Teaching and research chemists need a separatory funnel for small extractions. Two liquids that do not mix are shaken together by hand and left to settle, and the heavy one is then run off without taking any of the light one. The same funnel also feeds a reagent drop by drop into a flask.

It hangs in a stand ring of 60 mm inside diameter, entered from above, or stands in a flask's size 14 ground socket (taper 1:10, 14.5 mm at the mouth, 20 or 23 mm long), held by a common joint clip. Its neck must take the laboratory's 19/22 stoppers and adapters (taper 1:10, 18.8 mm at the mouth, 22 mm long).

The contents are acids, alkalis, ethers and chlorinated solvents. Grease spoils the samples and is not allowed. The user must see at a glance whether the outlet is open.

The maker is a small workshop for plastic laboratory fittings. It cannot work glass, and has money for only two small moulds. It expects to sell 5,000 a year.

| Target or limit | Value |
|---|---|
| Charge | 125 mL, with at least a quarter more free for shaking |
| Height, closed | 250 mm at most |
| Width all round | 80 mm at most |
| Empty mass | 150 g at most |
| Draining 125 mL of water | 2 minutes at most |
| Liquid between shut-off and the foot of the vessel | 0.5 mL at most |
| Open to shut | one movement of the hand, without a new grip |
| Torque to turn the outlet valve | 0.2 N m at most |
| Vapour pressure while shaking | 0.3 bar |
| Finger force on one end of a handle | 30 N at the valve, 40 N at the stopper |
| Temperature of contents | 5 to 60 °C |
| Factory cost | 30 euros at most |

**Design reasoning**

**Narrowing the boundary**

The funnel's real work is to bring the boundary between two liquids to a place where it can be cut. A layer of emulsion 1 mm thick holds 3.3 mL in a vessel 65 mm wide, but only 0.016 mL in a 4.5 mm tube. So the vessel must lead down to a narrow tube, with the shut-off close below.

A charge of 125 mL plus a quarter is 156 mL. A globe of 67 mm would hold that, but its floor is shallow: with 5 mL left, the surface is still some 41 mm wide. In a cone of 22 degrees half-angle it is about 25 mm. A slimmer cone would be better still, but at 12 degrees and 68 mm wide the funnel comes to about 267 mm, even without any straight part, and the limit is 250 mm. I take 22 degrees, a short straight belly and a 30 degree shoulder: a pear.

The ring asks for a bulb wider than 60 mm, and the width limit is 80 mm. I choose 68 mm outside, which rests on the ring with its cone. Inside, the cone holds about 89 mL, the belly 74 and the shoulder 20. The roundings take some 7 mL, which leaves about 175 mL under the stopper.

The wall is 1.5 mm. The bulb's surface is about 180 cm², so each millimetre of glass weighs 180 × 0.1 × 2.23 = 40 g. With 2.5 mm the funnel would weigh about 164 g and miss its limit. Vapour at 0.3 bar stresses the belly with only 0.03 × 32.5 / 1.5 = 0.65 MPa.

The body is borosilicate glass, for the chemicals and so that the boundary can be seen. We cannot work glass, so a glassworks blows, fuses and grinds it. That calls for round blends, thick rings at the valve barrel's ends, and exact faces only where they are ground.

The valve's handle can bend the glass above and below the barrel, so there it is thicker. Tubes of 7.5 mm outside, with the bulb's 1.5 mm wall, would see up to 29 MPa from 30 N on the handle's end, and borosilicate glass is allowed only about 7. I make them 13 mm outside, round the same 4.5 mm bore. The extra thickness runs out in the vessel's cone, and the wall at the clip's groove is 3 mm. All this adds about 7 g.

**Cutting the flow without grease**

A needle valve doses finely, but takes several turns to shut and does not show its state. A ground glass plug shuts in a quarter turn, but needs grease. A PTFE plug in a polished glass taper shuts as fast, conforms to the glass and runs dry. I use the standard 11/25 stopcock, with a taper of 1:5 and 11 mm at the bore.

The bore is 2 mm. With 75 mm of liquid above it, the flow is about 0.6 × 3.14 mm² × 1.2 m/s = 2.3 mL/s, or about a minute for the charge. A 1 mm bore has a quarter of the area and would take about four minutes. The glass ports are 4 mm, so the plug can sit 1 mm off and still show its whole bore. Shut, the plug has 5.6 mm of solid land between bore and port, measured round the cone.

PTFE creeps, so the plug needs a lasting pull. A nut straight on a hard washer would lose its load after very little creep. I put a 6 × 2 mm O-ring between them and squeeze it by 0.4 mm. On a 1:5 taper that follows 0.08 mm of lost diameter, and after that the nut takes up more. The cone stops 1.5 mm inside the barrel's small end, so there is room to draw it in.

I estimate the pull at 40 N. With friction of 0.1, the cone presses the glass with 40 / (0.1 + 0.1) = 200 N. Spread over about 830 mm², that is 0.24 MPa, eight times the vapour pressure. Turning frees the cone from the friction that carries half of the pull, and it then presses with up to 40 / 0.1 = 400 N. With friction of 0.05 that takes 400 × 0.05 × 5.5 mm = 0.11 N m, with 0.1 it takes 0.22, and the washer adds 0.01 to 0.02.

The washer is PTFE with a D-shaped hole over a flat on the plug's tail. It turns with the plug and slides on the glass, so that turning the valve does not unscrew the nut. The tail is M6. The flat lies 2.4 mm from the axis, just outside the thread's core, and the pull stresses that core with little over 2 MPa.

The handle is a blue polypropylene bar pressed through the plug's white head, parallel to the bore: upright is open. It is 34 mm long. The valve's axis lies 53.5 mm above the outlet tip, so the bar's lower end passes 8.5 mm above the flask's mouth. A solid bar over 6 mm thick would sink in a mould, so it is turned from rod.

**A stopper that can be twisted loose**

The stopper is solid PTFE too, since a glass one would want grease. A wide handle is needed to free it, and I make it 58 mm. Cutting stopper and handle in one would take 60 mm rod, with (60/25)² = 5.8 times the PTFE of the 25 mm rod that the stopper alone needs. So a separate bar goes through the head.

A press fit in PTFE can slacken with creep, and a loose bar would slide out. Wide ends would keep it in, but could not pass the hole. The ends are therefore two caps, pushed on afterwards. Each snaps over a 5.25 mm bead on a 5.05 mm peg, and its 9 mm lip cannot enter the 7.5 mm hole. With 40 N at the cap's end, the peg's root bends with 40 × 13.5 / 12.6 = 43 MPa. Acetal, which yields near 65 MPa, bears that; polypropylene, which yields near 30 MPa, would not.

At 5,000 funnels a year the two moulds go to the nut and the cap, both polypropylene. One cap mould makes 10,000 pieces. The PTFE pieces are turned, since PTFE does not flow as a melt, and so are both bars. The O-ring is bought, in FKM.

**Putting it together**

The handle is pressed through the plug's head, and the plug enters the barrel from its large end. Washer, O-ring and nut follow on the tail, and the nut is turned by finger to a light drag. The bar is pressed through the stopper's head, a cap is snapped on each end, and the stopper goes into the neck.

**What holds, and what I give up**

- Charge: met, about 175 mL against 156.
- Height and width: met, 223 mm and 68 mm. The handles stay inside the bulb's width.
- Mass: met by estimate, about 124 g.
- Ring: met. The valve is 51 mm long and passes with its handle upright.
- Sockets: met, both tapers to standard. The outlet reaches 28 mm below the flask's mouth, so it stands out below a 20 mm socket. The clip's hold on the groove and bead is to be tested.
- Draining: to be tested, about one minute. The step from 4.5 mm tubes to the 2 mm bore limits it. Feeding drop by drop, with the plug barely open, is to be tested too.
- Liquid above the shut-off: met, under 0.2 mL.
- Open to shut: met, 90 degrees. There is no stop; the handle shows the position.
- Torque: to be tested. I estimate 0.12 to 0.24 N m, so the nut may have to be set slacker.
- Vapour: the glass holds. The stopper is pushed with 8 N and must be held by hand. Tightness is to be tested.
- 30 N at the valve handle's end: to be tested. The plug's head bears a push that turns the valve: it presses the hole with 3.7 MPa, and PTFE yields near 10. For a push along the valve's axis the head is to be tested, since its wall beyond the hole is under 1.7 mm thick. On the bar's lower end such a push bends the glass where the upper tube widens into the cone with about 30 × 40 / 194 = 6.2 MPa. In a flask, a push on the upper end bends the clip's groove with about 30 × 41 / 222 = 5.5 MPa, and the tube below the barrel with 30 × 35 / 213 = 4.9 MPa. A push that turns the valve meets up to 0.24 N m, or 14 N, and makes under 3 MPa. Borosilicate glass is allowed about 7 MPa. These sums leave out the local rise of stress in the groove and at the barrel's seals. The groove has room for a rise of only 7 / 5.5 = 1.3 times, and its rounding of 1 mm probably gives more, so the rise must be worked out before release, and a rounder groove or a shorter handle drawn if it is more. The glass is to be load-tested too: a break could cut the hand and spill acid over it.
- 40 N at the stopper handle's end: met by the handle at room temperature, 4.0 MPa in the hole and 43 MPa in the peg. In a flask it is missed unless the other hand holds the neck, since the push bends the tube below the barrel with about 40 × 179 / 213 = 34 MPa, against 7. This stays open: the buyer must be asked whether the instructions may demand that second hand. If not, the funnel needs a support at its neck.
- Temperature: to be tested. At 60 °C the plug's growth raises the O-ring's squeeze from 20% to about 30%, so the valve turns more stiffly. With the pull up by half, the torque comes to about 0.18 to 0.36 N m, which can miss the limit of 0.2. A slacker setting of the nut must be found that still seals at 5 °C, where the plug shrinks. PTFE and acetal are also weaker when warm, so both handle loads are still to be tested at 60 °C.
- No grease: met. Only glass and PTFE are wetted.
- Cost: not costed. A quote must be got from the glassworks, and added to our own turning and moulding and the bought O-ring, to compare with the 30 euros. PTFE only where liquid touches or parts slide, small rod, and one mould for both caps serve it.

Some weak spots remain. The nut can be overtightened, and the tail yields at about 180 N. The pull that fingers can reach must be measured, and the nut given a stop if it is more. The valve's handle is held only by its press fit and a knurl. The caps' catch is only 0.125 mm a side. I estimate at least 60 N to pull one off, still to be tested, and they are not meant to come off. A cap may show sink behind its lip, where the wall is 1.8 mm. Strong acids attack acetal, so splashes on the stopper's bar must be rinsed off. As the funnel is meant for acids, a plastic that resists them and bears the 43 MPa is still to be sought for the bar. The stopper has no vent, so it must come out before draining.

design.py (build123d, millimetres) builds the pieces and their assembly, and ends with product, the parts list, where each made piece names the folder of its shop programs. Its other words: bodies: what moves as one, the first standing still; joins: how the copies of a body hold; joints: a tree, each at 0 in the pose drawn; holds_by: the pair that keeps a setting, or hand, or load; loose: taken away before the rest moves; order: each copy with the way it comes from, and how far; show: about six seconds of the product at work; stands: false if it is held, hung or bolted down; mounted: what a wall, door or bench holds; comes_out: pulls right out; yearly: how many are made in a year; spec: the ratings, loads, sizes and flows of such a product.

FILE: design.py
"""Separatory funnel, 125 mL, pear shape, with PTFE stopcock and stopper."""

from math import radians, tan

from build123d import *


# Ground joints: socket and stopper 19/22, ASTM E676; outlet cone 14/23, ISO 383, which also seats in a 14/20 socket
JOINT_TAPER = 1 / 10
SOCKET_D, SOCKET_L = 18.8, 22  # the stopper's cone fills the socket
OUTLET_D, OUTLET_L = 14.5, 23  # large end and ground length
TIP_L, TIP_STEP, TIP_R = 5, 0.15, 2.5  # the unground tip under the cone

# Stopcock 11/25, ASTM E911; x runs from the flow axis toward the handle
COCK_Z = 53.5
COCK_D, COCK_TAPER = 11, 1 / 5
BORE_D, PORT_D = 2, 4  # the ports still cover the bore when the plug sits 1 off
BARREL_X0, BARREL_X1 = -13.5, 12
BARREL_D, WAIST_D = 16, 12.2
RINGS = [(BARREL_X0, -11, 14), (-9, -5, 17), (8, BARREL_X1, 19.5)]  # from, to, diameter
RING_SLOPE, RING_R, SEAL_R = 0.4, 0.7, 1.2

# Glass body
WALL = 1.5
TUBE_D, TUBE_BORE_D, BULB_D = 13, 4.5, 68  # thick tubes, since a push on the valve's handle bends them
CONE_Z, CONE_ANGLE = 75.8, 22  # where the cone's outside meets the tube
SHOULDER_Z, SHOULDER_ANGLE = 167.2, 30
THROAT_R, BELLY_R, SHOULDER_R, NECK_R = 20, 40, 26, 7
NECK_D, NECK_TOP = 24.5, 201
RIM_D, RIM_H = 25.5, 3.5
CLIP_GROOVE_D, CLIP_GROOVE_Z, CLIP_WALL = 13.2, 29.5, 3
BEAD_D, BEAD_Z, BEAD_TOP = 16.5, 31.5, 34.5

# Plug
PLUG_X0, PLUG_X1 = BARREL_X0 + 1.5, BARREL_X1 + 0.3  # the cone ends inside the barrel, so the nut can draw it in
STEM_D, STEM_X = 11.2, 14
STEM_BEAD_D, STEM_BEAD_X, STEM_BEAD_W = 12.2, 15.7, 0.9
HEAD_D, HEAD_X0, HEAD_X1 = 13.5, 16.7, 28
HEAD_CROWN, HEAD_EDGE_R = 0.6, 0.8
TAIL_D, TAIL_PITCH, TAIL_X = 6, 1, -23  # M6
THREAD_X, TAIL_CHAMFER = -16, 0.6
FLAT = 2.4  # from the axis; it keys the washer and leaves the thread's core whole

# Plug grip: one handle bar pressed through the head; its flares lead the seat in
# It is solid and too thick to mould, so it is turned from blue rod
HANDLE_X, HANDLE_L, HANDLE_D, HANDLE_END_R = 23, 34, 6.3, 1
HANDLE_SEAT_D, HANDLE_FLARE_L = 6.8, 2.5
PRESS, KNURL_L = 0.1, 10  # of both bars; the PTFE settles into the knurl in the middle of the seat

# Washer, O-ring and nut
WASHER_D, WASHER_RIM, WASHER_L = 11.5, 0.8, 2.5
SPIGOT_D = 9.2  # wider than the O-ring's contact band and the barrel's mouth
WASHER_PLAY, KEY_CORNER_R = 0.05, 0.55  # of the hole round the tail
ORING_D, ORING_CORD, ORING_SQUEEZE = 6, 2, 0.4
NUT_D, NUT_L, NUT_CROWN, NUT_END_D = 12.5, 6.6, 0.7, 7.5
NUT_RIBS, FLUTE_D, FLUTE_DEPTH = 48, 0.6, 0.2
RECESS_D, RECESS_DEPTH = 10.7, 1.2  # the O-ring stands proud of it, and bears on either face of the washer
NUT_MOUTH_D = 6.3  # lead-in of the thread
DRAFT = 1

# Stopper; z runs up from the mouth of the socket
COLLAR_H = 5
STOPPER_D, STOPPER_H = 17.6, 22
FLANGE_D, FLANGE_H = 19, 0.6
LEAD_IN = 0.6
CROSS_Z = 13.2
BOSS_D, BOSS_X, BOSS_BLEND_R = 8.8, 11.5, 3

# Stopper bar: pressed through the head, with a beaded peg for a grip at each end
CROSS_HOLE_D, CROSS_MOUTH_D = 7.5, 7.8
ARM_X, ARM_CHAMFER = 15.5, 0.2
PEG_L, PEG_PRESS, PEG_CHAMFER, PEG_ROOT_R = 11, 0.05, 0.4, 0.5
SEAT_L = 6  # peg and bore are parallel so far, and follow the draft beyond
SNAP_D, SNAP_Z, SNAP_L = 5.25, 3, 1  # the bead snaps into a groove 5% over the bore, which strips off the core pin
SNAP_RAMP, SNAP_CATCH, SNAP_PLAY = 15, 30, 0.1  # angles of lead-in and catch; the groove is longer at each end

# Stopper grip, a cap; z runs out from its mouth
LIP_D, LIP_L, STEP_L = 9, 0.9, 0.2
FLARE_D, FLARE_END_D, FLARE_L = 8.6, 7.7, 5.4
GRIP_D, GRIP_END_D, GRIP_END_R, GRIP_L = 7.2, 6.6, 1.2, 13.5
GRIP_BORE_D, GRIP_BORE_L, GRIP_LEAD_IN = 5, 12, 0.5

HANDLE_HOLE_D = HANDLE_SEAT_D - PRESS
ARM_D, PEG_D = CROSS_HOLE_D + PRESS, GRIP_BORE_D + PEG_PRESS
OUTLET_TOP = TIP_L + OUTLET_L
ORING_GAP = ORING_CORD - ORING_SQUEEZE
ORING_X = BARREL_X0 - WASHER_L - ORING_GAP / 2
NUT_X = ORING_X - ORING_GAP / 2 + RECESS_DEPTH
ON_FLOOR = (Align.CENTER, Align.CENTER, Align.MIN)
UPRIGHT = Plane.ZX  # a sketch whose first direction is the z axis


def cock_r(x):
    """Radius of the stopcock's taper, x from the bore."""
    return (COCK_D + COCK_TAPER * x) / 2


def socket_r(z):
    """Radius of the 19/22 taper, z above its mouth."""
    return (SOCKET_D + JOINT_TAPER * z) / 2


def outlet_r(z):
    """Radius of the 14/23 cone, z above the tip."""
    return (OUTLET_D + JOINT_TAPER * (z - OUTLET_TOP)) / 2


def drafted_r(d, z):
    """Radius of a peg or a grip's bore beyond its seat of diameter d, z from the grip's mouth."""
    return d / 2 - (z - SEAT_L) * tan(radians(DRAFT))


def snap(d, z0, z1):
    """Lead-in, crest and catch of a peg's bead or a grip's groove on a seat of diameter d; the crest runs from z0 to z1."""
    rise = (SNAP_D - d) / 2
    return [(z1 + rise / tan(radians(SNAP_RAMP)), d / 2), (z1, SNAP_D / 2),
            (z0, SNAP_D / 2), (z0 - rise / tan(radians(SNAP_CATCH)), d / 2)]


def outline(corners):
    """A face from its corners: (x, y), or (x, y, radius) where it is rounded."""
    with BuildSketch() as sketch:
        with BuildLine():
            FilletPolyline([c[:2] for c in corners], radius=[c[2] if len(c) == 3 else 0 for c in corners], close=True)
        make_face()
    return sketch.sketch


def pear(inset, tube_r):
    """Corners of the bulb from throat to neck: outside at inset 0, inside at one wall; the cone runs down to tube_r."""
    belly_z = CONE_Z + (BULB_D - TUBE_D) / 2 / tan(radians(CONE_ANGLE))
    neck_z = SHOULDER_Z + (BULB_D - NECK_D) / 2 * tan(radians(SHOULDER_ANGLE))
    rise = inset * tan(radians(CONE_ANGLE / 2))
    drop = inset * tan(radians(45 - SHOULDER_ANGLE / 2))
    throat_z = CONE_Z + rise - (TUBE_D / 2 - inset - tube_r) / tan(radians(CONE_ANGLE))
    return [(tube_r, throat_z, THROAT_R + inset),
            (BULB_D / 2 - inset, belly_z + rise, BELLY_R - inset),
            (BULB_D / 2 - inset, SHOULDER_Z - drop, SHOULDER_R - inset),
            (NECK_D / 2 - inset, neck_z - drop, NECK_R - inset)]


def make_glass_body():
    barrel_axis = Axis((0, 0, COCK_Z), (1, 0, 0))
    rim_z, socket_z, inner_r = NECK_TOP - RIM_H / 2, NECK_TOP - SOCKET_L, TUBE_BORE_D / 2
    with BuildPart() as glass:
        # Tip, outlet cone with its clip groove and bead, tube, bulb, neck and rim
        with BuildSketch(Plane.XZ):
            add(outline([(0, 0), (outlet_r(0) - TIP_STEP, 0, TIP_R), (outlet_r(TIP_L) - TIP_STEP, TIP_L - TIP_STEP),
                         (outlet_r(TIP_L), TIP_L), (OUTLET_D / 2, OUTLET_TOP),
                         (CLIP_GROOVE_D / 2, CLIP_GROOVE_Z, 1), (BEAD_D / 2, BEAD_Z, 1.5), (TUBE_D / 2, BEAD_TOP, 2),
                         *pear(0, TUBE_D / 2), (NECK_D / 2, rim_z), (0, rim_z)]))
            with Locations((0, rim_z)):
                SlotOverall(RIM_D, RIM_H)
            split(bisect_by=Plane.YZ)
        revolve(axis=Axis.Z)
        # Barrel, sealed to both tubes
        step_x = RINGS[1][0]
        with BuildSketch(Plane.XZ.shift_origin(barrel_axis.position)):
            add(outline([(BARREL_X0, 0), (BARREL_X1 - 1, 0), (BARREL_X1 - 1, BARREL_D / 2), (step_x + 1, BARREL_D / 2),
                         (step_x - 1, WAIST_D / 2, 1), (BARREL_X0, WAIST_D / 2)]))
        revolve(axis=barrel_axis)
        fillet(glass.edges().filter_by(GeomType.BSPLINE), SEAL_R)
        # Rings that strengthen the barrel
        with BuildSketch(Plane.XZ.shift_origin(barrel_axis.position)):
            for x0, x1, d in RINGS:
                add(outline([(x0, 0), (x1, 0), (x1, d / 2 - 2), (x1 - RING_SLOPE, d / 2, RING_R),
                             (x0 + RING_SLOPE, d / 2, RING_R), (x0, d / 2 - 2)]))
        revolve(axis=barrel_axis)
        # The passage: outlet, lower tube, ports, upper tube, bulb and 19/22 socket
        with BuildSketch(Plane.XZ):
            add(outline([(0, 0), (outlet_r(0) - TIP_STEP - TIP_R, 0), (outlet_r(TIP_R) - TIP_STEP - WALL, TIP_R, 2),
                         (CLIP_GROOVE_D / 2 - CLIP_WALL, BEAD_Z, 2), (inner_r, BEAD_TOP - WALL, 2),
                         (inner_r, COCK_Z - BARREL_D / 2), (PORT_D / 2, COCK_Z - WAIST_D / 2),
                         (PORT_D / 2, COCK_Z + WAIST_D / 2), (inner_r, COCK_Z + BARREL_D / 2),
                         *pear(WALL, inner_r), (socket_r(-SOCKET_L), socket_z, 0.5), (socket_r(0), NECK_TOP), (0, NECK_TOP)]))
        revolve(axis=Axis.Z, mode=Mode.SUBTRACT)
        # Polished 1:5 seat of the plug
        with Locations(Plane.YZ.offset(BARREL_X0).location * Pos(0, COCK_Z)):
            Cone(cock_r(BARREL_X0), cock_r(BARREL_X1), BARREL_X1 - BARREL_X0, align=ON_FLOOR, mode=Mode.SUBTRACT)
    return glass.part


# Half sections of the turned pieces, as (along the axis, radius)
PLUG_TAIL = [(TAIL_X, TAIL_D / 2 - TAIL_CHAMFER), (TAIL_X + TAIL_CHAMFER, TAIL_D / 2), (PLUG_X0, TAIL_D / 2, 0.4),
             (PLUG_X0, cock_r(PLUG_X0), 0.2), (PLUG_X1, cock_r(PLUG_X1))]
PLUG_STEM = [(STEM_X, STEM_D / 2, 1.5), (STEM_BEAD_X - STEM_BEAD_W, STEM_D / 2, 0.4),
             (STEM_BEAD_X, STEM_BEAD_D / 2, 0.8), (HEAD_X0, STEM_D / 2 - 0.3, 0.3)]
PLUG_HEAD = [(HEAD_X0, HEAD_D / 2, HEAD_EDGE_R), (HEAD_X1 - HEAD_CROWN, HEAD_D / 2, HEAD_EDGE_R), (HEAD_X1, HEAD_D / 5, 15)]
HANDLE_END = [(HANDLE_L / 2, HANDLE_D / 2, HANDLE_END_R), (HEAD_D / 2 + HANDLE_FLARE_L, HANDLE_D / 2, 15),
              (HEAD_D / 2, HANDLE_SEAT_D / 2)]
WASHER_SIDE = [(0, WASHER_D / 2), (WASHER_RIM, WASHER_D / 2), (WASHER_RIM + (WASHER_D - SPIGOT_D) / 2, SPIGOT_D / 2, 0.4),
               (WASHER_L, SPIGOT_D / 2)]
STOPPER_CONE = [(-SOCKET_L, socket_r(-SOCKET_L) - LEAD_IN), (LEAD_IN - SOCKET_L, socket_r(LEAD_IN - SOCKET_L)),
                (0, socket_r(0)), (COLLAR_H, socket_r(0)), (COLLAR_H + (SOCKET_D - STOPPER_D) / 2, STOPPER_D / 2)]
STOPPER_FLANGE = [(STOPPER_H, FLANGE_D / 2), (STOPPER_H - FLANGE_H, FLANGE_D / 2),
                  (STOPPER_H - FLANGE_H - (FLANGE_D - STOPPER_D) / 2, STOPPER_D / 2)]
BAR_END = [(ARM_X + PEG_L, drafted_r(PEG_D, PEG_L) - PEG_CHAMFER), (ARM_X + PEG_L - PEG_CHAMFER, drafted_r(PEG_D, PEG_L - PEG_CHAMFER)),
           (ARM_X + SEAT_L, PEG_D / 2), *snap(PEG_D, ARM_X + SNAP_Z, ARM_X + SNAP_Z + SNAP_L), (ARM_X, PEG_D / 2, PEG_ROOT_R),
           (ARM_X, ARM_D / 2 - ARM_CHAMFER), (ARM_X - 2 * ARM_CHAMFER, ARM_D / 2), (0, ARM_D / 2)]


def make_plug():
    with BuildPart() as plug:
        with BuildSketch():
            add(outline([(TAIL_X, 0), *PLUG_TAIL, *PLUG_STEM, *PLUG_HEAD, (HEAD_X1, 0)]))
        revolve(axis=Axis.X)
        # The handle lies along the bore and shows its direction
        Hole(BORE_D / 2)
        with Locations((HANDLE_X, 0, 0)):
            Hole(HANDLE_HOLE_D / 2)
        # Flat for the washer
        with Locations((PLUG_X0, 0, FLAT)):
            Box(PLUG_X0 - TAIL_X, 2 * TAIL_D, TAIL_D, align=(Align.MAX, Align.CENTER, Align.MIN), mode=Mode.SUBTRACT)
    return plug.part


def make_plug_grip():
    with BuildPart() as grip:
        with BuildSketch(UPRIGHT):
            add(outline([(HANDLE_L / 2, 0), *HANDLE_END, (0, HANDLE_SEAT_D / 2), (0, 0)]))
            mirror(about=Plane.YZ)
        revolve(axis=Axis.Z)
    return grip.part


def make_washer():
    with BuildPart() as washer:
        with BuildSketch(UPRIGHT):
            add(outline([(0, 0), *WASHER_SIDE, (WASHER_L, 0)]))
        revolve(axis=Axis.Z)
        # D-shaped hole: the washer turns with the plug, and the nut stays set
        with BuildSketch() as hole:
            Circle(TAIL_D / 2 + WASHER_PLAY)
            split(bisect_by=Plane.YZ.offset(FLAT + WASHER_PLAY), keep=Keep.BOTTOM)
            fillet(hole.vertices().group_by(Axis.X)[-1], KEY_CORNER_R)
        extrude(amount=WASHER_L, mode=Mode.SUBTRACT)
    return washer.part


def make_o_ring():
    with BuildPart() as ring:
        Torus((ORING_D + ORING_CORD) / 2, ORING_CORD / 2)
    return ring.part


def make_nut(hole_d=TAIL_D):
    lean, ribs_l = tan(radians(DRAFT)), NUT_L - NUT_CROWN
    with BuildPart() as nut:
        with BuildSketch(UPRIGHT):
            add(outline([(RECESS_DEPTH + (NUT_MOUTH_D - hole_d) / 2, hole_d / 2), (RECESS_DEPTH, NUT_MOUTH_D / 2),
                         (RECESS_DEPTH, RECESS_D / 2, 0.4), (0, RECESS_D / 2 + lean * RECESS_DEPTH),
                         (0, NUT_D / 2), (ribs_l, NUT_D / 2 - lean * ribs_l), (NUT_L, NUT_END_D / 2), (NUT_L, hole_d / 2)]))
        revolve(axis=Axis.Z)
        # Flutes between the ribs lean with the draft
        with PolarLocations(NUT_D / 2 + FLUTE_D / 2 - FLUTE_DEPTH, NUT_RIBS, start_angle=180 / NUT_RIBS):
            Cylinder(FLUTE_D / 2, 3 * NUT_L, rotation=(0, -DRAFT, 0), mode=Mode.SUBTRACT)
    return nut.part


def make_stopper():
    with BuildPart() as stopper:
        # Head and side bosses, blended
        Cylinder(STOPPER_D / 2, STOPPER_H, align=ON_FLOOR, rotation=(0, 0, 90))
        with Locations(Plane.YZ.location * Pos(0, CROSS_Z)):
            Cylinder(BOSS_D / 2, 2 * STOPPER_D)
        fillet(stopper.edges().filter_by(GeomType.BSPLINE), BOSS_BLEND_R)
        Box(2 * BOSS_X, 2 * STOPPER_D, STOPPER_H, align=ON_FLOOR, mode=Mode.INTERSECT)
        # Hole for the bar
        with Locations(*[Plane((side * BOSS_X, 0, CROSS_Z), z_dir=(side, 0, 0)) for side in (1, -1)]):
            CounterSinkHole(CROSS_HOLE_D / 2, CROSS_MOUTH_D / 2, depth=BOSS_X, counter_sink_angle=90)
        # 19/22 cone with its collar, and the top flange
        with BuildSketch(UPRIGHT):
            for side in (STOPPER_CONE, STOPPER_FLANGE):
                add(outline([(side[0][0], 0), *side, (side[-1][0], 0)]))
        revolve(axis=Axis.Z)
    return stopper.part


def make_stopper_bar():
    with BuildPart() as bar:
        with BuildSketch():
            add(outline([(ARM_X + PEG_L, 0), *BAR_END, (0, 0)]))
            mirror(about=Plane.YZ)
        revolve(axis=Axis.X)
    return bar.part


def make_stopper_grip():
    with BuildPart() as grip:
        with BuildSketch(UPRIGHT):
            add(outline([(GRIP_L, 0), (GRIP_BORE_L, 0), (GRIP_BORE_L, drafted_r(GRIP_BORE_D, GRIP_BORE_L), 0.5),
                         (SEAT_L, GRIP_BORE_D / 2), *snap(GRIP_BORE_D, SNAP_Z - SNAP_PLAY, SNAP_Z + SNAP_L + SNAP_PLAY),
                         (GRIP_LEAD_IN, GRIP_BORE_D / 2), (0, GRIP_BORE_D / 2 + GRIP_LEAD_IN), (0, LIP_D / 2),
                         (LIP_L, LIP_D / 2 - LIP_L * tan(radians(DRAFT))), (LIP_L + STEP_L, FLARE_D / 2),
                         (FLARE_L, FLARE_END_D / 2), (FLARE_L + STEP_L, GRIP_D / 2), (GRIP_L, GRIP_END_D / 2, GRIP_END_R)]))
        revolve(axis=Axis.Z)
    return grip.part


if __name__ == "__main__":
    stopper_grip = make_stopper_grip()
    leftward, rightward = Rot(0, -90, 0), Rot(0, 90, 0)
    assembly = Compound(children=[
        Location() * make_glass_body(),  # Glass body-1
        Pos(0, 0, COCK_Z) * make_plug(),  # Plug-1
        Pos(HANDLE_X, 0, COCK_Z) * make_plug_grip(),  # Plug grip-1
        Pos(BARREL_X0, 0, COCK_Z) * leftward * make_washer(),  # Washer-1
        Pos(ORING_X, 0, COCK_Z) * leftward * make_o_ring(),  # O-ring-1
        Pos(NUT_X, 0, COCK_Z) * leftward * make_nut(),  # Nut-1
        Pos(0, 0, NECK_TOP) * make_stopper(),  # Stopper-1
        Pos(0, 0, NECK_TOP + CROSS_Z) * make_stopper_bar(),  # Stopper bar-1
        Pos(ARM_X, 0, NECK_TOP + CROSS_Z) * rightward * stopper_grip,  # Stopper grip-1
        Pos(-ARM_X, 0, NECK_TOP + CROSS_Z) * leftward * stopper_grip,  # Stopper grip-2
    ])

BLUE, WHITE = "#1436d2 plastic", "white plastic"
STOPPER_LIFT = 35
product = {
    "name": "Separatory funnel, 125 mL",
    "yearly": 5000,
    "pieces": {
        "Glass body": {"bought": "borosilicate separatory funnel body 125 mL, socket 19/22, barrel 11/25, cone 14/23",
                       "material": "glass", "finish": "clear", "grams": 87},
        "Plug": {"folder": "plug", "material": "PTFE", "finish": WHITE,
                 "threads": [{"male": True, "d": TAIL_D, "pitch": TAIL_PITCH, "from": [TAIL_X, 0, 0], "to": [THREAD_X, 0, 0]}]},
        "Plug grip": {"folder": "plug_grip", "material": "PP", "finish": BLUE},
        "Washer": {"folder": "washer", "material": "PTFE", "finish": WHITE},
        # Drawn round; it is squeezed by a fifth between washer and nut and pulls the plug in with about 40 N
        "O-ring": {"bought": f"ORING {ORING_D}x{ORING_CORD}", "material": "rubber FKM", "finish": "black rubber"},
        # 4 full turns engage; the O-ring's pull loads the PTFE tail with 2.3 MPa in its core and 1 MPa in its thread
        "Nut": {"folder": "nut", "material": "PP", "finish": BLUE,
                "threads": [{"male": False, "d": TAIL_D, "pitch": TAIL_PITCH, "from": [0, 0, RECESS_DEPTH], "to": [0, 0, NUT_L]}]},
        "Stopper": {"folder": "stopper", "material": "PTFE", "finish": WHITE},
        "Stopper bar": {"folder": "stopper_bar", "material": "acetal (POM)", "finish": WHITE},
        "Stopper grip": {"folder": "stopper_grip", "material": "PP", "finish": BLUE},
    },
    "bodies": {
        "glass": ["Glass body-1"],
        "plug": ["Plug-1", "Plug grip-1", "Washer-1", "O-ring-1"],
        "nut": ["Nut-1"],
        "stopper": ["Stopper-1", "Stopper bar-1", "Stopper grip-1", "Stopper grip-2"],
    },
    "joins": [["Plug grip-1", "Plug-1", "press"], ["Stopper bar-1", "Stopper-1", "press"],
              ["Stopper grip-1", "Stopper bar-1", "snap"], ["Stopper grip-2", "Stopper bar-1", "snap"]],

    "joints": [
        # Open at 0, shut at 90; it has no stop, and the squeezed O-ring keeps the drag that holds it
        {"name": "stopcock", "type": "hinge", "on": "glass", "moves": "plug", "at": [0, 0, COCK_Z], "axis": [1, 0, 0],
         "holds_by": ["Plug-1", "Glass body-1"]},
        # The nut sets that drag and comes off for cleaning; it has no stop, and at -72 the O-ring is squeezed by 30%
        {"name": "nut", "type": "screw", "on": "plug", "moves": "nut", "at": [NUT_X, 0, COCK_Z], "axis": [-1, 0, 0],
         "pitch": TAIL_PITCH, "range": [-72, 6 * 360], "comes_out": True, "holds_by": ["O-ring-1", "Nut-1"]},
        # Weight and the taper keep the stopper in; a hand holds it while the funnel is shaken
        {"name": "stopper", "type": "turn-slide", "on": "glass", "moves": "stopper", "at": [0, 0, NECK_TOP], "axis": [0, 0, 1],
         "range": [0, STOPPER_LIFT], "loose": True},
    ],
    "order": [
        {"put": ["Glass body-1"]},
        {"group": "plug", "steps": [{"put": ["Plug-1"]}, {"put": ["Plug grip-1"], "from": [0, 0, 1], "travel": 30}]},
        {"put": ["@plug"], "from": [1, 0, 0], "travel": 60},
        {"put": ["Washer-1"], "from": [-1, 0, 0], "travel": 25},
        {"put": ["O-ring-1"], "from": [-1, 0, 0], "travel": 25},
        {"put": ["Nut-1"], "from": [-1, 0, 0], "travel": 25},  # screwed on by finger
        {"group": "stopper", "steps": [{"put": ["Stopper-1"]},
                                       {"put": ["Stopper bar-1"], "from": [1, 0, 0], "travel": 45},
                                       {"put": ["Stopper grip-1"], "from": [1, 0, 0], "travel": 20},
                                       {"put": ["Stopper grip-2"], "from": [-1, 0, 0], "travel": 20}]},
        {"put": ["@stopper"], "from": [0, 0, 1], "travel": STOPPER_LIFT},
    ],

    "show": [
        {"move": {"stopcock": 90}, "seconds": 1},
        {"move": {"stopper.turn": 45}, "seconds": 0.6},
        {"move": {"stopper.slide": STOPPER_LIFT}, "seconds": 1},
        {"move": {"stopcock": 180}, "seconds": 1.2},
        {"move": {"stopcock": 90}, "seconds": 1},
        {"move": {"stopper.slide": 0, "stopper.turn": 0}, "seconds": 1.2},
    ],
    "stands": False,  # it hangs in a ring, or sits in a flask's neck
    "mounted": ["Glass body-1"],
    "spec": {
        "size": [BULB_D, BULB_D, NECK_TOP + STOPPER_H],
        "grams": 124,
        "loads": [{"joint": "stopcock", "newton_metres": 0.15}, {"in": "Glass body-1", "bar": 0.3},
                  {"on": "Plug grip-1", "newtons": 30, "way": [0, 1, 0], "at": [HANDLE_X, 0, COCK_Z + (HANDLE_L + HEAD_D) / 4]},
                  {"on": "Stopper grip-1", "newtons": 40, "way": [0, 1, 0], "at": [ARM_X + GRIP_L / 2, 0, NECK_TOP + CROSS_Z]}],
        "flows": [{"of": "water", "bar": 0.3, "in": [0, 0, NECK_TOP - 2], "out": [0, 0, 2], "bore": BORE_D,
                   "open": {"stopcock": 0, "stopper.slide": STOPPER_LIFT}, "shut": {"stopcock": 90, "stopper.slide": STOPPER_LIFT}}],
    },
}
